**Kick-off: walking plush chihuahua on a wired leash**

Our customer is a toy brand that sells online. It wants a battery-powered plush chihuahua in a dress, for children of three and over. When the child presses the paw on the leash handle, the dog walks on four legs, nods, wags its tail and barks. Reviews of similar toys complain of dogs that arrive bent, or die after a child has held a leg. Each return costs the brand more than its margin.

**Targets**
- 100,000 a year. Retail about US$29, so aim for a factory cost under US$7.50, packed.
- Standing, ears up: at most 260 mm high, 250 mm wide and 240 mm long.
- At most 500 g with cells, without the carton.
- At least 60 mm/s on a hard, level indoor floor.
- 4.5 V from household alkaline cells that parents can replace. About 2 W while walking, and three hours of walking from a set.
- A leash of at least 550 mm.
- Holding a leg while the dog runs must do no damage.
- EN 71 and ASTM F963. Eyes, nose and any separate trim on the grip must stand a 90 N pull. A child's hand puts 30 N on a paw from any side, or on any raised part of the handle.
- The cells must be reachable only with a tool, and opening the compartment must not free any small part.
- The ears may be folded in the carton, but must stand up again. The dog must work after normal parcel handling.

**Who makes it**

A mid-sized toy factory with its own moulding, cutting, sewing and assembly lines. Local suppliers do die casting, metal pressing, turning, wire forming, circuit boards, foam, printing, rubber and blow moulding.

Please come back with a layout, the loads worked through, and an honest list of what still needs testing.

## Design

## What a child's hands and a 500 g dog ask

At the mass limit the dog weighs 4.9 N, about half of it on the rear paws. With floor friction of 0.5 a pushing paw needs 0.5 × 2.45 = 1.2 N. That is small. The child is the real load: 30 N on a paw, 90 N on an eye, and a leg held still while the motor runs.

## Getting forward without balance or steering

| Choice | Taken | Alternative, and why it loses |
|---|---|---|
| Drive | One motor and one crankshaft for legs, head and tail | A second motor for head and tail adds a gear train, a driver and leads against a US$7.50 cost |
| Rear legs | Ride on a crank pin and slide on the hip | A leg that only swings drags its paw forward as hard as it pushes back |
| Cells | Three AA in the belly | AAA: about 0.8 Ah / 0.45 A = 1.8 h, short of three |
| Cell position | Low, between the hips | In the handle, the leash would carry up to 1 A of motor current, and the child some 70 g of cells |
| Held leg | Slipping clutch | A fuse that passes the stall current lets the motor cook |

The crank throw is 3 mm and the pin runs 15 mm above the rear hip. The paw, about 80 mm below the hip, moves 2 × 80 × 3/15 = 32 mm and lifts 2 × 3 = 6 mm on its way forward. The cranks stand 180° apart. On each side a link joins a point below the rear hip to one above the front hip, so diagonal legs swing together. Four rocker-soled paws, on tracks of 67 and 75 mm, are to keep the dog up without a sensor.

## Torque, from motor to paw

The 130-size motor gives about 0.8 mN m at 7,200 rpm. The gears give 3 × 3 × 3 × 37/14 = 71.4 to 1, so the crank turns at 100 rpm. At 60% efficiency it has 0.8 × 71.4 × 0.6 = 34 mN m.

| Axis | Need at the crank |
|---|---|
| Rear leg, at mid push | 1.2 N × 83/12 × 3 mm = 25 mN m |
| Neck, 20 mN m estimated | 20 × 3/21.5 = 2.8 mN m |
| Tail, 5 mN m estimated | 5/15 × 40 × 3/21.5 = 1.9 mN m |

The rear leg asks most at mid push, where its pin stands only 12 mm above the hip. Together that is 30 mN m, before friction in the links. The front paws, dragging at 0.6 N each, can add 0.6 × 78/14.7 × (18/12 + 12/18) × 3 = 21, so the need may pass 34 and reach 51 for a moment. The motor then slows, but it stalls only at 115. Running current is checked on every dog.

An eccentric nods the head 8° each way through a 21.5 mm arm. A rod from the foot of the neck lever wags the tail about 20° each way.

## When the leg is held

The stalled motor would put 2.7 × 71.4 × 0.6 = 115 mN m on the crank. The output gear therefore turns loose on a sleeve, and a spring holds its six 45° ramps in a disc fixed to the shaft. With 7.6 N, a 5 mm mean radius and friction of 0.3, it slips at 7.6 × 5 × 1.3/0.7 = 70 mN m. Grease may spread that from 55 to 90: below stall on fresh cells, but barely above a 51 mN m peak. At 4.5 × 90/115 = 3.5 V a tight clutch no longer slips first, and only the board's 20-second stop spares the motor. Both limits must be measured before the spring is fixed.

A 30 N push along a front paw, 78 mm below the hip, puts 30 × 78/14.7 = 159 N on the side link, and about 175 N at the end of the leg's swing. The link is 4 × 1.2 mm steel, 98.7 mm between pins. Unsupported, it buckles at about 120 N. Ribs on torso and flank cover guide its middle, which halves the free length and raises that to about 480 N.

Sideways, each leg hub runs on an 8 mm torso boss between a 14 mm shoulder and the flank cover. A 2.6 × 16 screw ties the stack together. I estimate 27 MPa at the boss's root.

## Ninety newtons on an eye

Eyes and nose have barbed 4 mm stems that pass through the plush into nylon lock washers. The washer's fingers bear on a 0.33 mm ledge, less three slits: 2.8 mm², or 90/2.8 = 32 MPa. The 10 mm washer cannot follow the stem through its 4.2 mm hole unless the cloth tears.

The grip insert has a hidden foot and hangs on two 2.4 mm pegs of the back shell, which are held at both ends. Four shear planes of 4.5 mm² carry 90/18 = 5 MPa. The toe pads and the large pad sit behind the shell on flanges 0.7 and 1 mm wider a side than their holes; their pull is still to be worked out.

## Pieces and how they are made

At 100,000 a year moulds pay for themselves, and each can carry bosses, ribs and bearings that would otherwise be separate pieces.

| Pieces | Material | Process, and what it asks |
|---|---|---|
| Torso, gearbox, legs, neck lever, head carrier, battery box, handle | ABS | Injection moulded; walls near 1.3 mm, draft, mostly open to one pull |
| Flank covers, tail lever | PP | Injection moulded; the tail's 2.4 mm spine bends aside under a hand |
| Gears, cranks, clutch disc | Acetal and PA6 | Injection moulded; the two alternate along the whole gear train |
| Eyes | Acrylic | Injection moulded in a polished cavity |
| Links and rods | Steel DC01 | Stamped flat, zinc plated |
| Crankshaft | Steel C45 | Sawn from 3 × 3 mm key steel; its flats carry torque without turning or keyways |
| Link pins | Brass C260 | Cold headed, knurled |
| Contacts; springs | Steel DC01; spring steel | Stamped; coiled |
| Skin and dress | Fabric | Cut to pattern, sewn |
| Ear stiffeners | Felt | Cut and sewn in; bend in the carton where a moulded ear could crack |
| Face form, back pad | Foam | Moulded |

Cost decides the single motor, the key-steel shaft and the flat stamped links. The legs are thin blades with ribs out to the plush, which saves the mass of solid legs.

The plush skin is closed, so fibres and fingers stay out. Slack velour cuffs join legs to body, because a tight seam would pull against each stride.

Motor, speaker, switches, screws, gear pins, cable tie and cells are bought. The bark's loudness through the plush is to be measured.

## Leads and leash

The two-core leash is 2.3 mm thick and about 620 mm long. It carries only the button signal. A crimped ferrule in a pocket at each end takes the tug, so the solder and plug do not. The board's four plugs are of four different series and cannot be swapped. No inner lead crosses a moving joint.

## Closing it up, and opening it again

1. Build gearbox with neck linkage, battery box, board, and handle with its leash on the bench.
2. Lay all but the handle into the right torso shell, with speaker, the leash's end, tail lever and tail rod, and plug every lead.
3. Close the left shell, which carries no wiring, with five screws.
4. Add cranks, linked legs, flank covers and hip screws; test current and clutch.
5. Draw on and sew the plush, then fit dress and head, and last the cells and their door.

Parents open only the battery door. An E-clip keeps its screw captive. The drive is not meant for repair.

## Check against the brief

| Target | Verdict |
|---|---|
| 260 × 250 × 240 mm | Met: about 230 high, 225 across the ears, 216 long |
| 500 g | Met: 380 g planned; about 436 g if every piece comes out as drawn |
| 60 mm/s | To be tested: 2 × 32 × 1.67 = 107 mm/s without slip; I expect about 70 |
| 4.5 V, about 2 W | Voltage met with three cells; 0.45 A × 4.5 V = 2.0 W to be tested |
| Three hours | To be tested: about 1.8 Ah / 0.45 A = 4 h |
| Leash 550 mm | Met: about 620 mm |
| Held leg | To be tested over the clutch's spread |
| 90 N pulls | To be tested: 32 MPa at the washers, 5 MPa at the grip; cloth, seams and the handle's pads unproven |
| 30 N on a paw | To be tested: side links hold against buckling, hip root estimated at 27 MPa; a rear paw at the end of its swing puts 30 × 80/15 = 160 N on its acetal crank pin, and a front paw 175 N through its link: 175 × 4.4/20.7 = 37 MPa at the pin's root, where acetal yields near 65 |
| 30 N on the handle | Not yet met: under 4 MPa on a toe's post, but the large pad passes its 30 N straight into the small switch under it; the shell needs a stop for the pad, which isn't in the model yet |
| Tool-only cells, captive screw | Met: a cross-recessed screw holds the door, and its 4 mm clip cannot pass the door's 2.6 mm hole |
| Standards as a whole | To be tested |
| Folded ears, parcel handling | To be tested |
| 100,000 a year | Processes suit it; line capacity to be tested |
| US$7.50 | Not costed: needs supplier prices and timed sewing before release |

The trade-offs I accept: the dog cannot steer, and spare cuff cloth hangs in a fold under each hip. The large head sits over the front legs, so the centre of mass must still be checked against the paws. There are many sewn panels, and hand sewing is the largest risk to the cost.

design.py (build123d, millimetres) builds the pieces and their assembly, and ends with product, the parts list, where each made piece names the folder of its shop programs. Its other words: bodies: what moves as one, the first standing still; joins: how the copies of a body hold; joints: a tree, each at 0 in the pose drawn; holds_by: the pair that keeps a setting, or hand, or load; stops: copies that meet at the end of a range; loops: pins that close a linkage; couples: gears, screws, belts and cables; followers: pushed along until they touch; cables: drawn only; order: each copy with the way it comes from, and how far; show: about six seconds of the product at work; along: threaded on before the wire is fixed; slings: cloth or cord fast to two bodies; yearly: how many are made in a year; spec: the ratings, loads, sizes and flows of such a product; drives: what moves each axis. Part 1 of 3:

FILE: design.py
"""Walking plush on a wired leash: one motor trots four legs, nods the head and wags the tail."""

import math
from functools import cache

from build123d import *


# The dog faces -y and its left is +x. A side is 1 for the left and -1 for the right.
LEFT, RIGHT = 1, -1

# ---- Axes, as (y, z)
# Each rear leg rides on its crank pin and slides on its hip, so that its paw lifts 6 on the way forward and pushes 33 back.
HIP_Z = 78
CRANK, CRANK_THROW = (105, 98), 3
FRONT_HIP, REAR_HIP = (0, HIP_Z), (CRANK[0], CRANK[1] - 15)  # the legs swing 11.5 degrees each way
FRONT_TRACK, REAR_TRACK = 33.5, 37.5  # x of the legs
FRONT_LINK, REAR_LINK = (9, 91), (CRANK[0], 65)  # link pins, above the front hip and below the rear hip, on a leg that stands upright on the floor
NECK = (0, HIP_Z + 45)
ECCENTRIC_THROW, NOD_ARM = 3, 21.5  # nods the head 8 degrees each way
TAIL_Y, WAG_ARM, TAIL_ARM = 123, 40, 15  # wags the tail 20 degrees each way

# ---- Cloth
# Panels are drawn as sewn and turned, from seam to seam; the 5 of allowance that lies inside each seam is left out
PLUSH, VELOUR, BINDING, FELT = 0.8, 0.5, 1, 1  # with the pile laid flat; bindings are folded double

# Rows of the inside of the cloth: (along, half width, low, high, widest at, fullness above, fullness below).
BODY = [(-18.5, 0.2, 87.8, 88.2, 88, 2, 2), (-18.2, 13, 73.5, 111.5, 85, 2, 2.2), (-17, 25.5, 63.5, 119.5, 78, 1.9, 2.4),
        (-12.5, 37, 55.5, 123.5, 73, 1.8, 2.6), (-3, 44, 49, 127, 73, 1.8, 2.7), (10, 46, 46.5, 130, 77, 2, 2.7),
        (30, 50, 44.5, 132, 85, 2.4, 2.7), (56, 53.5, 44.5, 133, 91, 2.7, 2.6), (90, 52.5, 45.5, 132, 87, 2.7, 2.8),
        (112, 50.5, 48.5, 130.5, 85, 2.7, 2.8), (128, 43.5, 53.5, 127.5, 87, 2.7, 2.8), (138.5, 30.5, 61.5, 121.5, 90, 2.6, 2.7),
        (142.5, 17, 75, 109, 92, 2.3, 2.3), (144, 8, 85, 101, 93, 2, 2), (144.5, 0.2, 92.8, 93.2, 93, 2, 2)]
WIDEST = max(BODY, key=lambda row: row[1])
HEAD_SEAM = (-9, 56, 118, 211, 159, 2.15, 2.5)
MUZZLE_SEAM = (-42.5, 35.5, 121, 176.5, 140, 1.5, 2.3)
FACE = [MUZZLE_SEAM, (-41.5, 40, 120.5, 186.5, 146, 1.8, 2.3), (-39, 45, 119.8, 195.5, 152, 2, 2.3), (-32.5, 50.5, 118.8, 203.5, 156, 2.1, 2.45),
        (-21, 54.5, 118.2, 209, 158, 2.15, 2.5), HEAD_SEAM]
NAPE = [HEAD_SEAM, (3, 53, 119, 208.5, 160, 2.1, 2.3), (15.5, 44.5, 124, 201.5, 161, 2.1, 2.1), (26.5, 31.5, 134.5, 189.5, 162, 2, 2),
        (32.5, 15, 150, 176, 163, 2, 2), (34, 0.5, 162.5, 163.5, 163, 2, 2)]
NOSE_Z, STEM_HOLE = 167.5, 2.1
MUZZLE = [(-62.5, STEM_HOLE, NOSE_Z - STEM_HOLE, NOSE_Z + STEM_HOLE, NOSE_Z, 2, 2), (-62.1, 9, 152, 172, 163, 2, 2), (-61, 16.5, 140.5, 173.5, 155, 1.9, 2.1),
          (-58, 25.5, 130, 175, 147, 1.7, 2.2), (-51.5, 32, 123.5, 176, 142, 1.55, 2.3), MUZZLE_SEAM]
GUSSET_ANGLE = 44  # the crown gusset spans this angle to each side of the top
EAR = [(-18, 26, -1, 11, 0, 1.7, 2), (0, 29.5, -1, 14, 0, 1.7, 2), (16, 30.5, -1, 15, 0, 1.7, 2),
       (33, 28, 0, 13, 1, 1.7, 2), (53, 21, 1, 9, 2, 1.7, 2), (66, 13.3, 1, 5, 2, 1.8, 2),
       (71.5, 7.7, 1, 3.3, 2, 1.9, 2), (73.8, 1.5, 1, 2.2, 2, 2, 2)]
EAR_ROOT, EAR_ANGLE = (52, -21, 174), 39.5
# Each layer of an ear: the angles that it spans, and what lies under it.
EAR_LAYERS = {"lining": ((34, 148), 0), "felt": ((36, 145), VELOUR), "back": ((3, 147), VELOUR + FELT)}
# Leg and tail rows run up z, with low and high along y.
# The sleeves close under the paws in a rocker, on which the paws roll as the legs swing.
FRONT_LEG = [(PLUSH, 0.2, -1.2, -0.8, -1, 2, 2), (1.1, 6.5, -6.5, 1.8, -2, 2.1, 2.1), (1.7, 10.5, -11.5, 3, -4, 2.2, 2.2), (2.7, 13, -17, 3.6, -6.5, 2.3, 2.3),
             (4.1, 14.3, -23.5, 3.9, -9.5, 2.3, 2.3), (6.2, 15, -31.5, 4, -13, 2.3, 2.3),
             (10.5, 15, -35, 4, -15, 2.3, 2.3), (18.5, 13, -29.5, 4.5, -12, 2.2, 2.2), (26.5, 10.5, -18.5, 5.5, -6, 2.1, 2.1),
             (34, 9.7, -13.5, 6.5, -3, 2, 2), (49, 10, -11.5, 9, -1, 2, 2), (65, 10, -11, 11, 0, 2, 2)]
REAR_LEG = [(PLUSH, 0.2, -0.2, 0.2, 0, 2, 2), (1.1, 6.5, -6.5, 6, 0, 2.1, 2.1), (1.7, 10.5, -11.5, 10, 0, 2.2, 2.2), (2.7, 13, -16.5, 12.3, -1, 2.3, 2.3),
            (4.2, 14.3, -21, 13.2, -2.5, 2.3, 2.3), (6.3, 15, -24, 13.5, -4, 2.3, 2.3),
            (10, 15, -25.5, 13.5, -5, 2.3, 2.3), (18.5, 13, -19.5, 14, -2, 2.2, 2.2), (26.5, 11, -10.5, 14.5, 2, 2.1, 2.1),
            (34, 10, -6.5, 15.5, 4, 2, 2), (47, 10.5, -10.5, 14.5, 2, 2, 2), (61, 10.5, -13.5, 14.5, 0.5, 2.1, 2.1)]  # thigh
# A slack cuff of thin velour joins each sleeve to the body skin. Its seam on the sleeve: the height, and how much higher it lies outside
FRONT_CUFF, REAR_CUFF, TAIL_CUFF, CUFF_SLACK, CUFF_LAP = (52, 7), (46, 8), (135, 0), 1.5, 3
# A leg's cuff is cut as wide as its two seams part in a stride. What is to spare hangs in a fold, which leans outward by this angle
FRONT_FOLD, REAR_FOLD = 8, 16
FRONT_SWING = (-13.5, 11.5)  # from upright, as the side link gives it
TAIL = [(126, 5.5, -6, 6, 0, 2, 2), (141, 7, -3, 12, 4, 2, 2), (154, 7, 4, 19, 11, 2, 2), (167, 5.5, 9, 21, 15, 2, 2), (176, 3.5, 12, 19.5, 16, 2, 2),
        (179, 1.8, 14, 18, 16, 2, 2), (179.7, 0.3, 15.7, 16.3, 16, 2, 2)]
NECK_GAP, COLLAR, COLLAR_SLIT = 2.5, 5, 1  # the neckline follows the head at this distance, and a gusset closes it
NECK_BAND, BELLY_BAND = (117.5, 135), (45, 54)  # from z to z: they line the openings of the head and the belly, and are glued in shear
ARMHOLE, ARMHOLE_R, ARM_TRIM, ARM_TRIM_R = (35, 0, 57), 17.5, (36, -1, 57.5), 25.5
LEG_HOLE, LEG_HOLE_R = (40, REAR_HIP[0], 54), 23
TAIL_HOLE_R = 13
WAIST_Y, PLACKET, BELLY_HEM = 56, 10, 15
SKIRT_SPAN, GATHERS, GATHER_DEPTH = 154, 7, 4  # each half, from the top
SKIRT_OUT, SKIRT_OUT_TOP, SKIRT_OUT_LOW, GATHER_OUT = 39, 21, 28, 1  # how far the hem stands out
SKIRT_BACK, SKIRT_LEAN = -3, 16  # how far it lies back, and how much more at the top
SKIRT_HEM = 0.1  # the share of the frill's width that its bound hem takes
EYE_X, EYE_Z = 30, 173.5
CORD_D, CORD_Y = 2.3, 46  # the leash enters the back

# ---- Face fittings
EYE_D, EYE_HIGH, LID_D, LID_RISE, LID_HIGH = 20.5, 6.5, 25, 1.5, 3.6
EYE_BASE, STEM_D, STEM_LONG = PLUSH + 1.2, 4, 7  # the stems pass through the plush
BARB, BARB_AT, BARB_RAMP = 0.4, 5, 1.6  # its depth, and where it and its ramp lie behind the plush; holds a pull of 90 N
LOCK_D, LOCK_THICK, LOCK_FINGERS, FINGER_THICK = 10, 1.2, 3, 0.8
NOSE = [(0, 11.5, -9.5, 7.5, 2, 2.6, 1.6), (3, 11, -9, 7.2, 2, 2.6, 1.6), (5.5, 9, -7, 6, 2, 2.5, 1.7),
        (7.3, 5.5, -3.5, 4.6, 1.5, 2.2, 1.8), (8, 1.5, -0.3, 2.3, 1, 2, 2)]
NOSE_ROOM = [(-1, 9.4, -7, 5.5, 1.5, 2.6, 1.6), (2, 8.6, -6.3, 5, 1.2, 2.6, 1.6), (4.3, 6, -4.3, 3.6, 0.5, 2.4, 1.8)]
NOSE_SEAT, NOSE_LOCK, NOSTRIL, NOSTRIL_D = 0.5, 0.6, (4.3, 1.5), 5
NOSE_CREASE, NOSE_CREASE_D = (7.6, -5.2, 5), 2.4  # runs from each nostril down to the nose's edge

# ---- Fasteners: tapping screws in pilot holes of 0.8 d
SCREW_D, SCREW_HEAD, PILOT, CLEAR, WELL = 2.3, 4.4, 1.85, 2.6, 4.9
HIP_SCREW_D, HIP_SCREW_LONG, HIP_PILOT, HIP_CLEAR, HIP_FLANGE = 2.6, 16, 2.1, 2.9, 8
PLAY = 0.2  # end play and running clearance of what turns

# ---- Torso
WALL, DRAFT, PIN_DRAFT = 1.3, 1, 0.6
BLEND, SHUT_OFF = 0.6, 3  # inside corners are rounded with half the wall; the edges along which cavity and core shut on each other lean by this angle
FLANK, BELLY_Z, BACK_Z, TORSO_EDGE = 25, 59, 123, 8
TORSO = [(-13, BELLY_Z), (136, BELLY_Z), (136, BACK_Z), (40, BACK_Z), (18, 109), (-13, 109)]
TORSO_CORNER = 11
TORSO_SCREWS, TORSO_BOSS = [(-2, 68), (64, 115.5), (102, 115.5), (107, 68)], 7.8
# Everything is laid into the right shell. Spigots on its bosses locate the left shell, and the screws come from the left.
WELL_FLOOR = {LEFT: 2.4, RIGHT: 7}
TURRET, TURRET_X, TURRET_TOP = 18, 10, 129.2
NECK_POST, NECK_BOSS, NECK_HUB, NECK_SPIGOT = 5.4, 9.4, 10, 1.5  # the right shell's post is the neck's pivot; a screw ties the left shell to it
# A leg's hub props between the shoulder and the flank cover's boss: a hand's 30 N across a paw puts 27 MPa on the pivot's root, where its screw takes hold.
PIVOT_D, PIVOT_HOLE, PIVOT_ROOT, PIVOT_SPIGOT, SHOULDER_D, SHOULDER_FLOOR, HIP_PLAY = 8, 8.2, 0.5, 1.2, 14, 3.5, 0.15
WINDOW, WINDOW_CORNER = [(62, 70), (90, 70), (90, 101), (62, 101)], 6  # lightens each flank under its cover
CRANK_BOSS = 10.4  # runs clear of the crank's hub, and bears it when a leg is forced
SPEAKER_AT, SPEAKER_D, SPEAKER_RIM, SOUND_HOLE = (24, 85), 28, 2.2, 2.4
ANCHOR_D, ANCHOR_LONG = 5, 4
RIB, SILL = 1.2, 2
HIP_RIB_X = 17.5  # each hip is tied to a screw boss, against a hand's 30 N on the paw
FACE_FORM_Y, FACE_CORE, FACE_CORE_Z, FACE_CORE_DEEP = -32, (35, 19), 144, 22

# ---- Flank covers: they round the body out under the plush, and keep cloth and fingers off the cranks, the hips and the side links
COVER_WALL, COVER_GAP, COVER_BOSS, CRANK_RING = 0.8, 0.1, 12, 10.6
COVER_FLOAT = 0.5  # the rear hip locates the cover; at the front hip its holes are slots, this much longer each way
COVER_RIB, LINK_WINDOW = (68, 112), 13  # from z to z it stands on the torso; the side link passes under it
LEG_GATES, GATE_CORNER = [(-40, 18.5, 71), (CRANK[0] - 24, CRANK[0] + 24, 74)], 12  # from y to y, and up to z
BACK_PAD_X, BACK_PAD_Y = 21, (52, 94)

# ---- Gearbox: module 0.5, 71.4 to 1; teeth, journals and crank pins are greased
MODULE, SHIFT, CENTRE_PLAY = 0.5, 0.2, 0.1
PINION_TEETH, WHEEL_TEETH, LAST_PINION_TEETH, OUTPUT_TEETH = 10, 30, 14, 37
STAGE, LAST_STAGE = WHEEL_TEETH / PINION_TEETH, OUTPUT_TEETH / LAST_PINION_TEETH
THIRD = (CRANK[0] - MODULE * (OUTPUT_TEETH + LAST_PINION_TEETH) / 2 - CENTRE_PLAY, CRANK[1])
SECOND = (THIRD[0] - MODULE * (WHEEL_TEETH + PINION_TEETH) / 2 - CENTRE_PLAY, CRANK[1])
CROWN = (SECOND[0] - MODULE * (WHEEL_TEETH + PINION_TEETH) / 2 - CENTRE_PLAY, CRANK[1])
MOTOR_X, MOTOR_Y = -2.5, CROWN[0] - 15.2  # its front face; the halves part on its axis
MOTOR_D, MOTOR_FLATS, MOTOR_LONG, MOTOR_SHAFT, MOTOR_NOSE, MOTOR_CAP, MOTOR_TAG = 20, 15, 25, 2, 6, 10, 7.5  # a 130-size can
PINION_Y, PINION_LONG = MOTOR_Y + 4, 5.3
GEAR_WIDE, GEAR_PIN_D, GEAR_PIN_LONG, GEAR_BORE = 3, 2, 22, 2.15
CROWN_X, SECOND_X, THIRD_X, OUTPUT_X = (-7.3, -0.5), (-4, 3.2), (-0.2, 7.8), 4.4  # from end to end
GATE_AT, GATE_POCKET = (4.5, 0), (2.6, 0.6)  # the compound gears' gates lie in a pocket (diameter, depth), outside the thrust face
CROWN_DISC, CROWN_TOOTH = 1.5, 1.05
CROWN_FLANKS = [(7.2, 0.42, 0.22), (8.6, 0.7, 0.15)]  # radius, half width at the root and at the tip
BOX_X, BOX_WALL, BOX_HIGH = 12.5, 1.3, 24
BOX_Y = (MOTOR_Y - MOTOR_LONG - PLAY - BOX_WALL, CRANK[0] + 12)
BOX_SCREWS, EAR_THICK, EAR_LONG = [(38, CRANK[1] + 15), (84, CRANK[1] + 15), (96, NECK[1] - WAG_ARM)], 2, 7.5
BOX_PEGS, PEG_D, PEG_LONG = [(46, CRANK[1] - 7), (78, CRANK[1] + 9)], 3, 3
# The crankshaft is 3 x 3 key steel (DIN 6880). Its flats carry the torque and its staked lugs the clutch spring's thrust; the grip only takes out the rattle.
SQUARE, SHAFT_LONG, GRIP, GRIP_LONG = 3, 62, 0.06, 5
LUG_WIDE, LUG_HIGH, LUG_LONG = 1.8, 0.6, 1
JOURNAL_D, BEARING_D, BEARING_RIGHT_X, BEARING_LEFT_X = 6.4, 6.6, 13.5, 16.4
HUB_END = BEARING_LEFT_X + PLAY  # clutch disc and eccentric end here
# Under 7.6 N of spring the clutch slips at 70 mN m (55 to 90 with the grease): over the 30 of walking, and under the stalled motor's 115.
RAMPS, RAMP_HIGH, RAMP_ANGLE, CLUTCH_D = 6, 0.8, 45, 13
CLUTCH_SPRING = dict(wire=0.6, outer=8, active_coils=5, free_length=25.5)
# The eccentric's cam and the thrust collar lie on the two faces of the right bearing, and locate the shaft both ways.
THRUST_X, THRUST_D, THRUST_THICK, SPRING_SPIGOT = BOX_WALL + PLAY - BOX_X, 9.5, 1.5, 2
SPRING_SEAT_X = THRUST_X + THRUST_THICK
CAM_D, CAM_WIDE = 13, 1.5
CRANK_HUB, CRANK_PIN, CRANK_PIN_CORE, CRANK_WEB = 7, 6, 2.4, 3

# ---- Links and levers
LINK_WIDE, LINK_EYE, LINK_PLAY = 4, 8.5, 0.3
# Guided at mid length, side links and neck rod buckle at 480 and 420 N. A hand's 30 N puts 160 N on a side link and 112 N on the neck rod.
SIDE_STRIP, NECK_STRIP, TAIL_STRIP = 1.2, 1.2, 0.8
GUIDE_Y, GUIDE_LONG, GUIDE_WIDE = 57, 9, 1.6
LINK_PIN_HEAD, LINK_PIN_NECK, LINK_PIN_SHANK = (6.2, 1), (4.1, SIDE_STRIP + LINK_PLAY), (3.5, 7.5)  # (diameter, length)
LINK_HOLE, LINK_PIN_HOLE, LINK_PIN_GRIP = LINK_PIN_NECK[0] + 0.25, LINK_PIN_SHANK[0] - 0.04, 4.2  # no tighter, or the ABS cracks: the shank's knurl holds it
NOD_ROD_X, WAG_ROD_X = -(BEARING_RIGHT_X + PLAY + CAM_WIDE / 2), TAIL_ARM
LEG_THICK, LEG_WIDE, LEG_BLADE, LEG_RIBS, LEG_NECK = 2.4, 13, 1.2, (11, 22, 34, 46), 50
SOLE, SOLE_WIDE = (2.7, -9, 1.4), 13  # the plate that the paw stands on: its top, and from y to y
LEG_HUB, LEG_HUB_HIGH, LEG_TOP, LEG_EAR, SLOT_SPARE = 15, 4, 11.5, 4.4, 0.4  # heights count from the middle of the blade
SPINE, SPINE_HIGH, LEG_FLANGE = 2.2, 7, 1.8  # across the blade, against a push from the side
LINK_SEAT_X, LINK_BOSS = FRONT_TRACK - LEG_HUB_HIGH, 7.5  # the side links run inside the legs
CRANK_FACE = REAR_TRACK - LEG_HUB_HIGH - 2 * PLAY
LEVER_THICK, LEVER_WIDE, LEVER_WAIST, LEVER_BOSS, LEVER_PILOT = 3.6, 9, 12.5, 5.6, 8
LEVER_WEB, LEVER_WEB_HIGH = 2.6, 4.8
# The lower arm is an H, against the neck rod's twist. At 10 degrees each way it meets the turret, which is the neck's stop.
LEVER_ARM, LEVER_FLANGE, LEVER_FLANGE_HIGH = 9.9, 2.2, 7.5
WAG_PEG_D, WAG_BOSS, WAG_RIB = 3.4, 4.6, (7, 1.4)
CARRIER_D, CARRIER_Z, CARRIER_WALL, SOCKET_DEEP = 34, (115, 149), 1.3, 6
BEAD_D, BEAD_THICK = 40, 1.4  # the neck band is tied on under this bead
TIE_Z, TIE_STRAP, TIE_LOCK = 130, (1, 2.5), (4.4, 4.6, 3.4)  # a cable tie 2.5 wide
SPINDLE_D, SPINDLE_FOOT, TAIL_COLLAR, TAIL_PEG, TAIL_EYE, TAIL_RIBS = 4.2, 74, 7, 3, 3.8, (133, 146, 159, 170)
TAIL_SPINE = 2.4  # bends aside under a hand

# ---- Battery box for three AA cells (IEC LR6: up to 14.5 x 50.5)
CELL_D, CELL_LONG, CELL_PITCH, CELL_Z = 14.3, 50.3, 14.8, 53.6
BAY_X, BAY_Y, BAY_Z, BAY_WALL, BAY_CORNER = 24, (20, 96), (46, 62.6), 1.2, 1.5
CELLS_Y, LIP, LIP_X, LIP_THICK = (30, 86.2), 3, 14, 1.9  # a lip at each end fills the slot between the belly's wall and a rib
DOOR_THICK, DOOR_TAB, DOOR_TAB_X, DOOR_TAB_LONG, DOOR_SCREW_Y = 1.4, 7, 16, 4, 91.3
# The door's screw is captive: an E-clip (DIN 6799, 1.5) rides on its waist, 0.4 a side under the thread.
DOOR_SCREW_LONG, WAIST_D, WAIST_LONG = 10, 1.5, 3
KEEPER_D, KEEPER_THICK, KEEPER_RECESS = 4, 0.4, 0.6
CONTACT, CONTACT_WIDE, CONTACT_TAG, CONTACT_LOW = 0.38, 9, 3, 48
GROOVE, GROOVE_LIP, GROOVE_DEEP = 0.45, 1, 1.4  # both edges of each contact lie in a groove, whose lips only a cell's plus cap passes
DIMPLE_D, DIMPLE_HIGH = 2, 0.4  # on each cell's axis: it meets the lowest plus cap (IEC LR6: 1 high), or centres the spring
CELL_SPRING = dict(wire=0.45, outer=4.5, active_coils=4, free_length=8)
CELL_SPRING_LONG = CELLS_Y[1] - CELLS_Y[0] - 2 * CONTACT - DIMPLE_HIGH - CELL_LONG
SWITCH, SWITCH_KNOB, SWITCH_THROW = (11, 6, 5), 3, 3
SWITCH_Y = (BAY_Y[0] + CELLS_Y[0]) / 2

# ---- Main board and its sockets
BOARD, BOARD_Y, BOARD_Z, BOARD_THICK = (44, 34), 56, 65.5, 1.2
# x, y, turn: in a row along the edge that lies open until the left shell goes on
SOCKETS = {name: (17, 8 * k - 12, 90) for k, name in enumerate(("speaker", "motor", "supply", "leash"))}
# Each lead has a series of its own, so that no plug fits another's socket: pitch, the header's length, width and height, and the height with the plug in.
SOCKET_SIZES = {"speaker": (1.25, 4.25, 3.2, 4.2, 5.7),  # Molex PicoBlade
                "motor": (2, 5.9, 4.5, 6, 8),  # JST PH
                "supply": (2.5, 7.5, 3.8, 6, 8.1),  # JST EH
                "leash": (1.5, 4.5, 3.5, 4.5, 5.6)}  # JST ZH

# ---- Handle: X across, Y toward the cord, Z out of its face
HANDLE_AT, HANDLE_TURN, HANDLE_LEAN, HANDLE_ROLL = (-89, 31), -32, 0, 5.5
RING_R, RING_SIDE, RING_SIDE_R, RING_LOW_R = 5.75, 8.7, 29, 41  # its section, and the arcs of its centre line
RING_LOW = math.sqrt((RING_LOW_R - RING_SIDE_R) ** 2 - RING_SIDE ** 2)
PALM = [(-28, 12), (28, 12), (28, 48), (0, 53), (-28, 48)]
TOES, TOE_D, TOE_LOBE = [(-23.7, 17.6), (-8.8, 8.1), (8.8, 8.1), (23.7, 17.6)], 13.5, 11.5
TOE_FLANGE, TOE_POST = 15.2, 3.6  # each toe is captive on its flange, and stands on a post of the back shell
PAD = [(0, 13, 6), (12, 25, 15), (22, 30, 6.5), (22, 44, 9), (0, 47, 60)]  # half its outline, with each corner's radius
PAD_HIGH, PAD_WALL, BUTTON_Y = 3, 1.3, 33
PAW_DEEP, PAW_EDGE, SHELL = 10, 3.5, 1.6
COLLAR_D, COLLAR_Y = 9, (49, 62)
INSERT_SPAN, INSERT_HIGH, INSERT_THICK, INSERT_PEG = 27, 5, 4.4, 2.4
INSERT_FOOT, INSERT_FOOT_SPAN, INSERT_SOCKET = 6.2, 34, 1.5  # its foot lies in the ring, and reaches past both ends of the notch
HANDLE_FLOOR, COLLAR_FLOOR = 2.4, 3  # under the heads of the screws in the ring and by the collar
COLLAR_SCREWS = [(-8, 48.6), (8, 48.6)]
CORD_FLARE = 0.7  # eases the cord's bend at the collar
SPIGOT_D, SPIGOT_LONG = 4.7, 1.1  # the front's screw bosses enter the back
KEY_BOARD, KEY_BOARD_Z, KEY_BOARD_THICK, KEY_SCREW_X = (28, 16), -0.8, 1.6, 10
KEY_PADS = [(-2.1, 5.6), (2.1, 5.6)]  # where the cord's cores are soldered
TACT, TACT_BODY, TACT_HIGH, TACT_STROKE = 6, 3.5, 5, 1.3  # a 6 x 6 x 5 soft tact switch
PAD_PRELOAD = 0.4  # the pad at rest holds the switch this far in, which takes up the tolerances
PAD_TRAVEL = TACT_STROKE - PAD_PRELOAD

ALONG_Y = Plane(origin=(0, 0, 0), x_dir=(-1, 0, 0), z_dir=(0, 1, 0))
SIDE = Plane.YZ  # the frame of pieces that are moulded across the dog: X is y, Y is z and Z is x
SIDES = (LEFT, RIGHT)
LEFT_HALF = (90, 270)
UP = (Align.CENTER, Align.CENTER, Align.MIN)
CUT = Mode.SUBTRACT


# ---------------------------------------------------------------- the legs' pose: the left crank stands up and the right one down
LINK_MIDDLE = (REAR_LINK[0], REAR_LINK[1] + CRANK_THROW)  # the rear link pin at half its lift


def link_ends(side):
    """(y, z) of a side link's rear and front pin, and the angle by which the front leg is swung back."""
    rear = (LINK_MIDDLE[0], LINK_MIDDLE[1] + side * CRANK_THROW)
    arm, base, long = math.dist(FRONT_HIP, FRONT_LINK), math.dist(FRONT_HIP, rear), math.dist(LINK_MIDDLE, FRONT_LINK)
    bearing = lambda p: math.atan2(p[1] - FRONT_HIP[1], p[0] - FRONT_HIP[0])
    angle = bearing(rear) + math.acos((arm ** 2 + base ** 2 - long ** 2) / (2 * arm * base))
    return rear, (FRONT_HIP[0] + arm * math.cos(angle), FRONT_HIP[1] + arm * math.sin(angle)), math.degrees(angle - bearing(FRONT_LINK))


def leg_place(rear, side):
    if rear:
        return Pos(side * REAR_TRACK, REAR_HIP[0], (1 + side) * CRANK_THROW)
    return Pos(side * FRONT_TRACK, *FRONT_HIP) * Rot(link_ends(side)[2], 0, 0) * Pos(0, 0, -HIP_Z)


def stride(rear):
    """The places that a left leg passes in one turn of the crank."""
    if not rear:
        return [Pos(FRONT_TRACK, *FRONT_HIP) * Rot(swing, 0, 0) * Pos(0, 0, -HIP_Z) for swing in FRONT_SWING]
    pins = [(CRANK[0] + CRANK_THROW * math.cos(a), CRANK[1] + CRANK_THROW * math.sin(a)) for a in map(math.radians, range(0, 360, 15))]
    return [Pos(REAR_TRACK, y, z) * Rot(math.degrees(math.atan2(REAR_HIP[0] - y, z - REAR_HIP[1])), 0, 0) * Pos(0, 0, CRANK_THROW - CRANK[1]) for y, z in pins]


# ---------------------------------------------------------------- lofted shapes
def even(rows, count):
    """Rows at even steps, on curves that pass through the given ones and never overshoot them."""
    steps = [math.hypot(b[0] - a[0], max(abs(v - u) for u, v in zip(a[1:4], b[1:4]))) for a, b in zip(rows, rows[1:])]
    rates = [[(v - u) / h for u, v in zip(a, b)] for a, b, h in zip(rows, rows[1:], steps)]
    slopes = [rates[0], *([2 * p * q / (p + q) if p * q > 0 else 0 for p, q in zip(a, b)] for a, b in zip(rates, rates[1:])), rates[-1]]
    out = []
    for i in range(count):
        s, k = i * sum(steps) / (count - 1), 0
        while k < len(steps) - 1 and s > steps[k]:
            s, k = s - steps[k], k + 1
        t, h = s / steps[k], steps[k]
        out.append([(1 + 2 * t) * (1 - t) ** 2 * a + t * (1 - t) ** 2 * h * p + t * t * (3 - 2 * t) * b + t * t * (t - 1) * h * q
                    for a, b, p, q in zip(rows[k], rows[k + 1], slopes[k], slopes[k + 1])])
    return out


def row_at(rows, along):
    return next(row for row in even(rows, 600) if row[0] >= along)


def on_oval(row, angle):
    """A point of a row's section. Fullness 2 is an ellipse, 3 is fuller."""
    along, half, low, high, mid, above, below = row
    c, s = math.cos(math.radians(angle)), math.sin(math.radians(angle))
    n, rise = (above, high - mid) if s > 0 else (below, mid - low)
    r = (abs(c) ** n + abs(s) ** n) ** (-1 / n)
    return Vector(half * r * c, mid + rise * r * s, along)


def sections(rows, span, lift, at, count):
    """Points of the sections over a span of angles, lifted off the rows' surface by the layers that lie under them."""
    fine, parts = even(rows, 20 * (count - 1) + 1), max(round((span[1] - span[0]) / 15), 8)
    angles = [span[0] + (span[1] - span[0]) * k / parts for k in range(parts + 1)]

    def point(k, a):
        around = on_oval(fine[k], a + 1) - on_oval(fine[k], a - 1)
        along = on_oval(fine[min(k + 8, len(fine) - 1)], a) - on_oval(fine[max(k - 8, 0)], a)
        return at.from_local_coords(on_oval(fine[k], a) + around.cross(along).normalized() * lift)

    return [[point(k, a) for a in angles] for k in range(0, len(fine), 20)]


def lofted(grid):
    return Shell.make_loft([Wire([Edge.make_spline(line, parameters=list(range(len(line))))]) for line in grid]).face()


def sheet(rows, span, lift=0, at=ALONG_Y, count=14):
    """An open surface through the rows."""
    return lofted(sections(rows, span, lift, at, count))


def lump(rows, lift=0, at=ALONG_Y, count=14):
    """A solid through the rows, each section kept flat."""
    loops = []
    for line, row in zip(sections(rows, (-90, 270), lift, Plane.XY, count), even(rows, count)):
        level = sum(p.Z for p in line[:-1]) / (len(line) - 1)
        loops.append(Wire([Edge.make_spline([at.from_local_coords((p.X, p.Y, level)) for p in line[:-1]], periodic=True, parameters=list(range(len(line))))]))
    return Solid.make_loft(loops)


def trimmed(face, *cutters, within=None):
    """The largest part of a surface that lies within one solid and outside the others."""
    if within:
        face = max((face & within).faces(), key=lambda f: f.area)
    return max(face.cut(*cutters).faces(), key=lambda f: f.area) if cutters else face


def block(x0, x1, y0, y1, z0, z1):
    return Solid.make_box(abs(x1 - x0), abs(y1 - y0), abs(z1 - z0), Plane((min(x0, x1), min(y0, y1), min(z0, z1))))


def ball(centre, radius):
    return Solid.make_sphere(radius, Plane(centre, z_dir=(centre[0], 0, centre[2] - HIP_Z - 10)))


def rod(start, way, d, length):
    return Solid.make_cylinder(d / 2, length, Plane(start, z_dir=way))


def cloth(inside, thickness, side=LEFT):
    """A panel of cloth on its inner surface, which is drawn for the left side."""
    with BuildPart() as panel:
        thicken(inside, thickness)
        if side == RIGHT:
            mirror(about=Plane.YZ, mode=Mode.REPLACE)
    return panel.part


# ---------------------------------------------------------------- plush and dress: each panel's inner surface, and the panel
@cache
def head(lift):
    """The head's bulk, for the cloth that ends at it."""
    return lump(FACE[1:] + NAPE[1:4], PLUSH + lift)


def cord_way(d=CORD_D + 0.7):
    return rod((0, CORD_Y, NECK[1] - 10), (0, 0, 1), d, 40)


def neck_way():
    return rod((0, NECK[0], NECK[1] - 20), (0, 0, 1), CARRIER_D + 2 * PLUSH, 30)


def tail_way(grow=0):
    return rod((0, TAIL_Y, NECK[1] - 10), (0, 0, 1), 2 * (TAIL_HOLE_R + grow), 40)


def bay_plan(grow=0):
    """The battery box's outline where it passes the belly."""
    with BuildSketch() as plan, Locations((0, sum(BAY_Y) / 2)):
        RectangleRounded(2 * (BAY_X + grow), BAY_Y[1] - BAY_Y[0] + 2 * grow, BAY_CORNER + grow)
    return plan.sketch


def bay_way():
    return Solid.extrude(bay_plan(PLUSH).face(), (0, 0, HIP_Z))


@cache
def eye_seat():
    """The plane on the left cheek's inside that the eye's stem passes through."""
    point, normal = sheet(FACE, LEFT_HALF).find_intersection_points(Axis((EYE_X, -100, EYE_Z), (0, 1, 0)))[0]
    return Plane(point, x_dir=Vector(0, 0, 1).cross(normal), z_dir=normal)


@cache
def body_skin_inside():
    holes = [head(NECK_GAP), ball(ARMHOLE, ARMHOLE_R), ball(LEG_HOLE, LEG_HOLE_R), cord_way(), bay_way(), tail_way()]
    return trimmed(sheet(BODY, LEFT_HALF, count=30), *holes)


@cache
def bodice_inside():
    holes = [head(NECK_GAP), ball(ARMHOLE, ARMHOLE_R), cord_way(), block(-BAY_X - 1, BAY_X + 1, BELLY_HEM, 200, 0, HIP_Z),
             block(-80, 80, WAIST_Y + 3, 200, 0, 200)]
    return trimmed(sheet(BODY, LEFT_HALF, PLUSH, count=30), *holes)


@cache
def placket_inside():
    return trimmed(sheet(BODY, LEFT_HALF, PLUSH + VELOUR, count=30), head(NECK_GAP + COLLAR), within=block(-1, PLACKET, -50, BELLY_HEM, 0, NECK[1]))


@cache
def collar_inside():
    slit = block(-COLLAR_SLIT, 0, -50, NECK[0], 0, 200)
    return trimmed(sheet(BODY, (0, 180), PLUSH + VELOUR, count=30), head(NECK_GAP), slit, within=head(NECK_GAP + COLLAR))


@cache
def neck_gusset_inside():
    return trimmed(sheet(BODY, (0, 180), count=30), head(0), within=head(NECK_GAP))


@cache
def arm_trim_inside():
    return trimmed(sheet(BODY, LEFT_HALF, PLUSH + VELOUR, count=30), ball(ARMHOLE, ARMHOLE_R), within=ball(ARM_TRIM, ARM_TRIM_R))


@cache
def waist():
    return next(row for row in even(BODY, 300) if row[0] >= WAIST_Y)


def on_frill(step, out):
    """A point of the skirt, by its eighth of a gather from the top and its share of the width; the folds deepen toward the hem."""
    angle = 90 + SKIRT_SPAN * step / (8 * GATHERS)
    way = (on_oval(waist(), angle + 1) - on_oval(waist(), angle - 1)).cross(Vector(0, 0, 1)).normalized()
    top, fold = math.sin(math.radians(angle)), math.cos(step * math.pi / 4)
    stand = SKIRT_OUT - (SKIRT_OUT - (SKIRT_OUT_TOP if top > 0 else SKIRT_OUT_LOW)) * top ** 2
    back = SKIRT_BACK + SKIRT_LEAN * max(top, 0) ** 2 + GATHER_DEPTH * fold
    return ALONG_Y.from_local_coords(on_oval(waist(), angle) + way * (PLUSH + VELOUR - 0.2 + out * (stand - GATHER_OUT * fold))
                                     + Vector(0, 0, out * back + (1 - out) * fold))


@cache
def skirt_inside(start=0, lift=0):
    """Half of a gathered frill round the waist, open under the belly, from a share of its width outward."""

    def point(step, out):
        around, outward = on_frill(step + 0.1, out) - on_frill(max(step - 0.1, 0), out), on_frill(step, 1) - on_frill(step, 0)
        return on_frill(step, out) + around.cross(outward).normalized() * lift

    return lofted([[point(step, start + (1 - start) * k / 4) for step in range(8 * GATHERS + 1)] for k in range(5)])


@cache
def skirt_hem_inside():
    return skirt_inside(1 - SKIRT_HEM, VELOUR)


@cache
def gusset_inside():
    return sheet(FACE, (90 - GUSSET_ANGLE, 90 + GUSSET_ANGLE), count=10)


@cache
def cheek_inside():
    seat = eye_seat()
    return trimmed(sheet(FACE, (90 + GUSSET_ANGLE, 270), count=10), neck_way(), rod(seat.origin - seat.z_dir * 5, seat.z_dir, 2 * STEM_HOLE, 10))


@cache
def muzzle_inside():
    return sheet(MUZZLE, LEFT_HALF, count=12)


@cache
def nape_inside():
    return trimmed(sheet(NAPE, LEFT_HALF), neck_way())


@cache
def ear_inside(layer):
    a = math.radians(EAR_ANGLE)
    frame = Plane(EAR_ROOT, x_dir=(math.sin(a), 0, -math.cos(a)), z_dir=(math.cos(a), 0, math.sin(a)))
    span, lift = EAR_LAYERS[layer]
    leaf = sheet(EAR, (180 - span[1], 180 - span[0]), lift, frame, 18)
    return trimmed(leaf, head(0))


@cache
def sleeve_inside(rear, outer):
    """The outer or inner half of a left leg's sleeve, about the leg's own upright. It ends just above the cuff's seam."""
    rows, (high, rise) = (REAR_LEG, REAR_CUFF) if rear else (FRONT_LEG, FRONT_CUFF)
    top = Plane((0, 0, high + CUFF_LAP), x_dir=(0, 1, 0), z_dir=(-rise * outer, 0, rows[-1][1]))
    return trimmed(sheet(rows, (-90, 90) if outer else LEFT_HALF, at=Plane.XY, count=32), top * block(-50, 50, -50, 50, 0, 50))


def sag(span, way, wide):
    """How far the middle of a cloth of that width hangs along way, between seams that lie span apart."""
    if wide <= span.length:
        return CUFF_SLACK
    return max(wide / 2 * math.sqrt((wide ** 2 - span.length ** 2) / (wide ** 2 - span.dot(way) ** 2)), CUFF_SLACK)


def cuff(hole, rows, seam, place, way, places=()):
    """A ring of cloth from the edge of a hole in the body skin to a seam round a sleeve. It reaches the sleeve in each of its other places, too."""
    edge, (high, rise) = [hole @ (k / 240) for k in range(240)], seam
    centre, outward = sum(edge, Vector()) / len(edge), Vector(abs(way.Z), 0, way.X)
    bearing = lambda p: math.degrees(math.atan2((p - centre).Y, (p - centre).dot(outward)))
    rings = []
    for angle in range(0, -360, -12):
        row = row_at(rows, high + rise * math.cos(math.radians(angle)))
        out = (on_oval(row, angle + 1) - on_oval(row, angle - 1)).cross(Vector(0, 0, 1)).normalized()
        inner, *moved = [(at * Pos(on_oval(row, angle) + out * PLUSH)).position for at in (place, *places)]
        outer = min(edge, key=lambda p: abs((bearing(p) - angle + 180) % 360 - 180))
        wide = max(((p - outer).length for p in moved), default=0)
        rings.append((outer, (outer + inner) / 2 + way * sag(inner - outer, way, wide), inner))
    loops = [Wire([Edge.make_spline(list(ring), periodic=True, parameters=list(range(len(ring) + 1)))]) for ring in zip(*rings)]
    face = Shell.make_loft(loops).face()
    return face if face.normal_at(rings[0][1]).dot(way) > 0 else -face


def opening(cutter, span):
    """The edge of the hole that a cutter makes in the body's cloth."""
    return trimmed(sheet(BODY, span, count=30), cutter).inner_wires()[0]


@cache
def leg_cuff_inside(rear, side):
    """For a leg as it stands on that side, drawn on the left."""
    place = leg_place(rear, side)
    place = Pos((1 - side) * abs(place.position.X), 0, 0) * place
    way = Vector(0, 0, -1).rotate(Axis.Y, -(REAR_FOLD if rear else FRONT_FOLD))
    if rear:  # its outer seam passes round the belly band's corner
        return cuff(opening(ball(LEG_HOLE, LEG_HOLE_R) - bay_way(), LEFT_HALF), REAR_LEG, REAR_CUFF, place, way, stride(rear))
    return cuff(opening(ball(ARMHOLE, ARMHOLE_R), LEFT_HALF), FRONT_LEG, FRONT_CUFF, place, way, stride(rear))


@cache
def tail_cuff_inside():
    return cuff(opening(tail_way(), (0, 180)), TAIL, TAIL_CUFF, Pos(0, TAIL_Y), Vector(0, 0, 1))


@cache
def tail_sleeve_inside():
    return sheet(TAIL, (-90, 90), at=Plane.XY, count=24)


def make_body_skin_left():
    return cloth(body_skin_inside(), PLUSH)


def make_body_skin_right():
    return cloth(body_skin_inside(), PLUSH, RIGHT)


def make_bodice_left():
    return cloth(bodice_inside(), VELOUR)


def make_bodice_right():
    return cloth(bodice_inside(), VELOUR, RIGHT)


def make_placket():
    return cloth(placket_inside(), BINDING)


def make_collar():
    return cloth(collar_inside(), BINDING)


def make_armhole_trim_left():
    return cloth(arm_trim_inside(), BINDING)


def make_armhole_trim_right():
    return cloth(arm_trim_inside(), BINDING, RIGHT)


def make_skirt_left():
    return cloth(skirt_inside(), VELOUR)


def make_skirt_right():
    return cloth(skirt_inside(), VELOUR, RIGHT)


def make_skirt_hem_left():
    return cloth(skirt_hem_inside(), BINDING)


def make_skirt_hem_right():
    return cloth(skirt_hem_inside(), BINDING, RIGHT)


def make_front_cuff_left():
    return cloth(leg_cuff_inside(False, LEFT), VELOUR)


def make_front_cuff_right():
    return cloth(leg_cuff_inside(False, RIGHT), VELOUR, RIGHT)


def make_rear_cuff_left():
    return cloth(leg_cuff_inside(True, LEFT), VELOUR)


def make_rear_cuff_right():
    return cloth(leg_cuff_inside(True, RIGHT), VELOUR, RIGHT)


def make_tail_cuff():
    return cloth(tail_cuff_inside(), VELOUR)


def make_neck_gusset():
    return cloth(neck_gusset_inside(), PLUSH)


def make_neck_band():
    with BuildPart() as band:
        boss([(0, 0)], CARRIER_D + 2 * PLUSH, *NECK_BAND, 0)
        hole([(0, 0)], CARRIER_D, *NECK_BAND)
    return band.part


def make_belly_band():
    with BuildPart() as band:
        draw(bay_plan(PLUSH), *BELLY_BAND)
        draw(bay_plan(), *BELLY_BAND, mode=CUT)
    return band.part


def make_crown_gusset():
    return cloth(gusset_inside(), PLUSH)


def make_cheek_left():
    return cloth(cheek_inside(), PLUSH)


def make_cheek_right():
    return cloth(cheek_inside(), PLUSH, RIGHT)


def make_muzzle_left():
    return cloth(muzzle_inside(), PLUSH)


def make_muzzle_right():
    return cloth(muzzle_inside(), PLUSH, RIGHT)


def make_nape_left():
    return cloth(nape_inside(), PLUSH)


def make_nape_right():
    return cloth(nape_inside(), PLUSH, RIGHT)


def make_ear_left():
    return cloth(ear_inside("back"), PLUSH)


def make_ear_right():
    return cloth(ear_inside("back"), PLUSH, RIGHT)


def make_ear_lining_left():
    return cloth(ear_inside("lining"), VELOUR)


def make_ear_lining_right():
    return cloth(ear_inside("lining"), VELOUR, RIGHT)


def make_ear_stiffener_left():
    return cloth(ear_inside("felt"), FELT)


def make_ear_stiffener_right():
    return cloth(ear_inside("felt"), FELT, RIGHT)


def make_tail_sleeve_left():
    return cloth(tail_sleeve_inside(), PLUSH)


def make_tail_sleeve_right():
    return cloth(tail_sleeve_inside(), PLUSH, RIGHT)


def make_front_outer_sleeve_left():
    return cloth(sleeve_inside(False, True), PLUSH)


def make_front_outer_sleeve_right():
    return cloth(sleeve_inside(False, True), PLUSH, RIGHT)


def make_front_inner_sleeve_left():
    return cloth(sleeve_inside(False, False), PLUSH)


def make_front_inner_sleeve_right():
    return cloth(sleeve_inside(False, False), PLUSH, RIGHT)


def make_rear_outer_sleeve_left():
    return cloth(sleeve_inside(True, True), PLUSH)


def make_rear_outer_sleeve_right():
    return cloth(sleeve_inside(True, True), PLUSH, RIGHT)


def make_rear_inner_sleeve_left():
    return cloth(sleeve_inside(True, False), PLUSH)


def make_rear_inner_sleeve_right():
    return cloth(sleeve_inside(True, False), PLUSH, RIGHT)


# ---------------------------------------------------------------- moulded features
def draw(sketch, z0, z1, draft=0, mode=Mode.ADD):
    """Extrudes a sketch from z0 to z1; with draft it narrows toward z1."""
    faces = [Pos(0, 0, z0) * (f if f.normal_at().Z * (z1 - z0) > 0 else -f) for f in sketch.faces()]
    extrude(faces, abs(z1 - z0), taper=draft, mode=mode)


def boss(places, d, z0, z1, draft=DRAFT, mode=Mode.ADD):
    """Round posts of diameter d at z0; with draft they narrow toward z1."""
    long = abs(z1 - z0)
    for x, y in places:
        foot = Plane((x, y, z0), z_dir=(0, 0, z1 - z0))
        add(Solid.make_cone(d / 2, d / 2 - long * math.tan(math.radians(draft)), long, foot) if draft else Solid.make_cylinder(d / 2, long, foot), mode=mode)


def hole(places, d, z0, z1, draft=0):
    boss(places, d, z0, z1, draft, CUT)


def rib(x0, x1, y0, y1, z0, z1, draft=0.6, mode=Mode.ADD):
    """A block of the given size at z1, which widens toward its root at z0."""
    root = 2 * abs(z1 - z0) * math.tan(math.radians(draft))
    with BuildSketch() as foot:
        with Locations(((x0 + x1) / 2, (y0 + y1) / 2)):
            Rectangle(abs(x1 - x0) + root, abs(y1 - y0) + root)
    draw(foot.sketch, z0, z1, draft, mode)


def inside_corners(part):
    """The edges along which two faces meet in a sharp inside corner."""
    sides = {}
    for face in part.faces():
        for edge in face.edges():
            sides.setdefault(edge, []).append((edge, face))
    sharp = lambda a, b: a[1].normal_at(a[0] @ 0.5).cross(b[1].normal_at(a[0] @ 0.5)).dot(a[0] % 0.5) < -0.3
    return ShapeList(edge for edge, pair in sides.items() if len(pair) == 2 and sharp(*pair))


def leaning(point, outward, side=LEFT):
    """A plane through a point, which faces outward and leans in toward that side by the angle of a shut-off."""
    return Plane(point, z_dir=(*outward, side * math.tan(math.radians(SHUT_OFF))))


def rounded(corners, radii, inset=0):
    """A polygon with rounded corners, set in all round."""
    with BuildSketch() as plan:
        with BuildLine():
            FilletPolyline(*corners, radius=radii, close=True)
        make_face()
        if inset:
            offset(amount=-inset)
    return plan.sketch


def tub(plan, z0, z1, edge, angle=DRAFT):
    """A drafted body on a plan, with its far edge rounded."""
    with BuildPart() as body:
        draw(plan, z0, z1)
        draft(body.faces().sort_by(Axis.Z)[1:-1], Plane((0, 0, z0), z_dir=(0, 0, z1 - z0)), angle)
        fillet(body.faces().sort_by(Axis.Z)[-1 if z1 > z0 else 0].edges(), edge)
    return body.part


def bar(a, b, wide):
    """A round-ended strip from centre to centre."""
    with BuildSketch() as strip:
        middle = (Vector(a) + Vector(b)) / 2
        SlotCenterPoint(middle, b, wide)
    return strip.sketch


def square_bore(mouth, end):
    """It grips the crankshaft at its end, and opens from there toward its mouth."""
    half, throat = (SQUARE - GRIP) / 2, end + math.copysign(GRIP_LONG, mouth - end)
    add(block(-half, half, -half, half, throat, end), mode=CUT)
    rib(-half, half, -half, half, mouth, throat, DRAFT, CUT)


def taper(long):
    """How much a core pin's diameter changes over this length."""
    return 2 * long * math.tan(math.radians(PIN_DRAFT))


# ---------------------------------------------------------------- head
def barbed_stem(seat):
    """(radius, z) of a stem from its ramp to its tip, for a lock washer that lies at z = seat."""
    r = STEM_D / 2
    return [(r, seat - BARB_RAMP), (r - BARB, seat - BARB_AT), (r - 0.02, seat - BARB_AT), (r - 0.03, seat - BARB_AT - 0.6), (r - 0.6, seat - STEM_LONG),
            (0, seat - STEM_LONG)]


def make_eye():
    """A glossy dome, cored from behind, on its stem."""
    base = EYE_BASE
    with BuildPart() as eye:
        with BuildSketch(Plane.XZ):
            with BuildLine():
                SagittaArc((0, base + EYE_HIGH), (EYE_D / 2, base + 1), 1.45)
                Polyline((EYE_D / 2, base + 1), (EYE_D / 2 - 0.05, base), (EYE_D / 2 - 3, base), (EYE_D / 2 - 3.3, base + 1.4), (STEM_D / 2 + 1.2, base + 3.6),
                         ((STEM_D + taper(base + 3 + BARB_RAMP)) / 2, base + 3), *barbed_stem(0), (0, base + EYE_HIGH))
            make_face()
        revolve(axis=Axis.Z)
    return eye.part


def make_eyelid():
    """The brown cup behind the eye, which stands higher and wider above it."""
    with BuildPart() as lid:
        boss([(0, LID_RISE)], LID_D, PLUSH, PLUSH + LID_HIGH, 5)
        fillet(lid.edges().sort_by(Axis.Z)[-1], 1.5)
        add(Pos(0, 0, PLUSH + LID_HIGH - 1) * Rot(5, 0, 0) * block(-20, 20, -20, 20, 0, 9), mode=CUT)
        hole([(0, 0)], EYE_D + 0.3, PLUSH + LID_HIGH + 1, EYE_BASE, 1)
        hole([(0, 0)], STEM_D + 0.25, PLUSH, EYE_BASE)
    return lid.part


def make_nose():
    with BuildPart() as nose:
        add(lump(NOSE, at=Plane.XY, count=10))
        add(lump(NOSE_ROOM, at=Plane.XY, count=6), mode=CUT)
        with BuildSketch(Plane.XZ):
            top, seat = NOSE_ROOM[-1][0] + 1, -NOSE_SEAT - NOSE_LOCK
            Polygon((0, top), ((STEM_D + taper(top - seat + BARB_RAMP)) / 2, top), *barbed_stem(seat), align=None)
        revolve(axis=Axis.Z)
        with Locations(*[(side * NOSTRIL[0], NOSTRIL[1], NOSE[-1][0] + 0.7) for side in (LEFT, RIGHT)]):
            Sphere(NOSTRIL_D / 2, rotation=(0, 90, 0), mode=CUT)
        for side in SIDES:
            start, end = Vector(side * NOSTRIL[0], NOSTRIL[1], NOSE[-1][0] + 0.3), Vector(side * NOSE_CREASE[0], *NOSE_CREASE[1:])
            add(rod(start, end - start, NOSE_CREASE_D, 1.5 * (end - start).length), mode=CUT)
    return nose.part

def make_lock_washer():
    """Pushed over a stem from inside the skin, until its fingers spring in behind the barb."""
    mouth, lip, end = STEM_D / 2 + 0.12, STEM_D / 2 - BARB + 0.05, PLAY - BARB_AT
    with BuildPart() as washer:
        with BuildSketch(Plane.XZ):
            Polygon((mouth + 0.1, 0), (mouth, -LOCK_THICK), (lip, end), (lip + FINGER_THICK, end), (mouth + FINGER_THICK, -LOCK_THICK),
                    (LOCK_D / 2 - 0.1, -LOCK_THICK), (LOCK_D / 2, -0.3), (LOCK_D / 2 - 0.2, 0), align=None)
        revolve(axis=Axis.Z)
        with PolarLocations(0, LOCK_FINGERS):
            add(block(0, LOCK_D / 2, -0.5, 0.5, end - 1, -LOCK_THICK), mode=CUT)
    return washer.part


def carrier_body(inset):
    """Outside, it is widest at the bead; inside, at its mouth."""
    bead, top, d = NECK_BAND[1], CARRIER_Z[1] - inset, CARRIER_D - 2 * inset
    with BuildPart() as body:
        if inset:
            boss([(0, 0)], d + taper(bead - CARRIER_Z[0]) / 2, CARRIER_Z[0] - 1, top, PIN_DRAFT)
        else:
            boss([(0, 0)], d, bead, top, PIN_DRAFT)
            boss([(0, 0)], d, bead, CARRIER_Z[0], PIN_DRAFT)
        fillet(body.edges().sort_by(Axis.Z)[-1], 8 - inset)
    return body.part


def make_head_carrier():
    """A cup over the torso's turret, keyed and screwed to the neck lever."""
    roof = CARRIER_Z[1] - CARRIER_WALL
    with BuildPart() as carrier:
        add(carrier_body(0))
        boss([(0, 0)], BEAD_D, NECK_BAND[1], NECK_BAND[1] + BEAD_THICK)
        add(carrier_body(CARRIER_WALL), mode=CUT)
        arms = [(LEVER_THICK / 2 + 0.05, LEVER_WIDE / 2 + 0.1), (LEVER_WEB_HIGH + 0.1, LEVER_WEB / 2 + 0.1)]  # a socket for the lever's cross
        for x, y in arms:
            rib(-x - CARRIER_WALL, x + CARRIER_WALL, -y - CARRIER_WALL, y + CARRIER_WALL, roof + 0.5, roof - SOCKET_DEEP, 1)
        for x, y in arms:
            rib(-x, x, -y, y, roof - SOCKET_DEEP - 1, roof, mode=CUT)
        hole([(0, 0)], LEVER_BOSS + 0.4, roof - SOCKET_DEEP, roof, 0.6)
        hole([(0, 0)], CLEAR, roof - 1, CARRIER_Z[1])
    return carrier.part


def eye_place(side):
    seat = eye_seat()
    flip = lambda v: Vector(side * v.X, v.Y, v.Z)
    return Plane(flip(seat.origin), x_dir=Vector(0, 0, 1).cross(flip(seat.z_dir)), z_dir=flip(seat.z_dir)).location


NOSE_PLACE = Plane.XZ.offset(-MUZZLE[0][0]).location * Pos(0, NOSE_Z)


@cache
def head_room():
    """What lies between the carrier and the skin."""
    with BuildPart() as room:
        add(lump(MUZZLE[2:-1] + FACE + NAPE[1:-1], -0.6, count=26))
        add(Pos(0, NECK[0]) * carrier_body(0), mode=CUT)
        hole([(0, NECK[0])], BEAD_D + 0.4, CARRIER_Z[0] - 5, NECK_BAND[1] + BEAD_THICK + 0.2)
        add(block(0, CARRIER_D / 2 + PLUSH + TIE_LOCK[0] + 0.3, -TIE_LOCK[1], TIE_LOCK[1], CARRIER_Z[0] - 5, NECK_BAND[1]), mode=CUT)
        hole([(0, NECK[0])], SCREW_HEAD + 1, CARRIER_Z[1] - 1, CARRIER_Z[1] + 3)
    return room.part


def face_core(grow=0):
    with BuildPart() as core:
        for deep, size in ((0, 1), (FACE_CORE_DEEP + grow, 0.6)):
            with BuildSketch(Plane.XZ.offset(deep - FACE_FORM_Y)), Locations((0, FACE_CORE_Z)):
                Ellipse(size * FACE_CORE[0] + grow, size * FACE_CORE[1] + grow)
        loft()
    return core.part


def make_face_form():
    """Soft foam that holds the muzzle's shape, cored from behind, with room for the lock washers."""
    with BuildPart() as form:
        add(head_room())
        add(block(-60, 60, FACE_FORM_Y, 60, 0, 250), mode=CUT)
        for side in (LEFT, RIGHT):
            washer = (eye_place(side) * Pos(0, 0, -3)).position
            add(Solid.make_cone(LOCK_D / 2 + 2, LOCK_D / 2 + 5, 20, Plane((washer.X, FACE_FORM_Y, washer.Z), z_dir=(0, -1, 0))), mode=CUT)
        add(Pos(0, MUZZLE[0][0] + STEM_LONG + 2, NOSE_Z - LOCK_D / 2 - 1) * Rot(3, 0, 0) * block(-40, 40, -20, 0, 0, 30), mode=CUT)
        add(face_core(), mode=CUT)
    return form.part


def make_head_filling():
    """Polyester fibre, stuffed in behind the face form."""
    with BuildPart() as filling:
        add(head_room())
        add(block(-60, 60, -100, FACE_FORM_Y, 0, 250), mode=CUT)
    return filling.part


def make_back_pad():
    """A foam saddle between the flank covers."""
    with BuildPart() as pad:
        add(lump(BODY[5:11], -0.05))
        add(block(-BACK_PAD_X, BACK_PAD_X, *BACK_PAD_Y, BACK_Z, 150), mode=Mode.INTERSECT)
    return pad.part


# ---------------------------------------------------------------- torso
@cache
def torso_body(inset):
    return tub(rounded(TORSO, TORSO_CORNER, inset), 0, FLANK - inset, TORSO_EDGE - inset)


def turret(inset):
    """The tower under the head that carries the neck's pivot; it is open to the torso, and at its top, which leans for the mould's shut-off."""
    with BuildPart() as post:
        rib(NECK[0] - TURRET / 2 + inset, NECK[0] + TURRET / 2 - inset, TORSO[-1][1] - 4 - inset, TURRET_TOP + 2, 0, TURRET_X - inset, DRAFT)
        split(bisect_by=leaning((NECK[0], TURRET_TOP, 0), (0, 1)), keep=Keep.BOTTOM)
    return post.part


def bay_window():
    """Where the battery box passes through the belly. Its ends locate the box at the corners, and lean from there for the mould's shut-off."""
    corner = BAY_X - BAY_CORNER
    with BuildPart() as window:
        rib(BAY_Y[0] - LIP, BAY_Y[1] + LIP, BELLY_Z - 3, BAY_Z[1] + 0.2, 0, BAY_X)
        for point, outward in (((BAY_Y[0] - 0.05, BELLY_Z, corner), (-1, 0)), ((BAY_Y[1] + 0.05, BELLY_Z, corner), (1, 0)), ((0, BELLY_Z - 0.5, corner), (0, -1))):
            split(bisect_by=leaning(point, outward), keep=Keep.BOTTOM)
    return window.part


def back_notch(y, d, low):
    """Where the cord or the tail's spindle passes the back. Outside the wall its end leans, for the mould's shut-off."""
    return rod((y, low, 0), (0, 1, 0), d, BACK_Z + 1 - low).split(leaning((y, BACK_Z + 0.4, 0), (0, 1)), Keep.BOTTOM)


ANCHOR_Z = BACK_Z - WALL - ANCHOR_LONG - 0.1  # the floor of the cord anchor's pocket
BACK_NOTCHES = [(TAIL_Y, SPINDLE_D + 0.25, SPINDLE_FOOT - 1), (CORD_Y, CORD_D + 0.3, ANCHOR_Z - 3)]


def hip_face(rear):
    """x of the shoulder that a leg runs against."""
    return (REAR_TRACK if rear else FRONT_TRACK) - LEG_HUB_HIGH - HIP_PLAY


def hip_top(rear):
    """x of the flank cover's boss, which the leg's other face runs against."""
    return hip_face(rear) + 2 * (LEG_HUB_HIGH + HIP_PLAY)


def hip_seat(rear):
    """x of the face that a hip screw is tightened on."""
    return hip_top(rear) + PIVOT_SPIGOT + WALL


def hip_core(rear):
    """How far a hip's shoulder is cored from inside."""
    return hip_face(rear) - SHOULDER_FLOOR


def guide(z, x0, x1):
    """A rib across the middle of a link or rod, which keeps it from buckling."""
    draw(bar((GUIDE_Y, z - GUIDE_LONG / 2), (GUIDE_Y, z + GUIDE_LONG / 2), GUIDE_WIDE), x0, x1, DRAFT)


LINK_X, LINK_Z = LINK_SEAT_X - LINK_PIN_NECK[1] / 2, (FRONT_LINK[1] + LINK_MIDDLE[1]) / 2
NOD_ROD_Z = (NECK[1] - NOD_ARM + CRANK[1]) / 2
CRANK_BOSS_X = CRANK_FACE - CRANK_WEB - 2 * PLAY
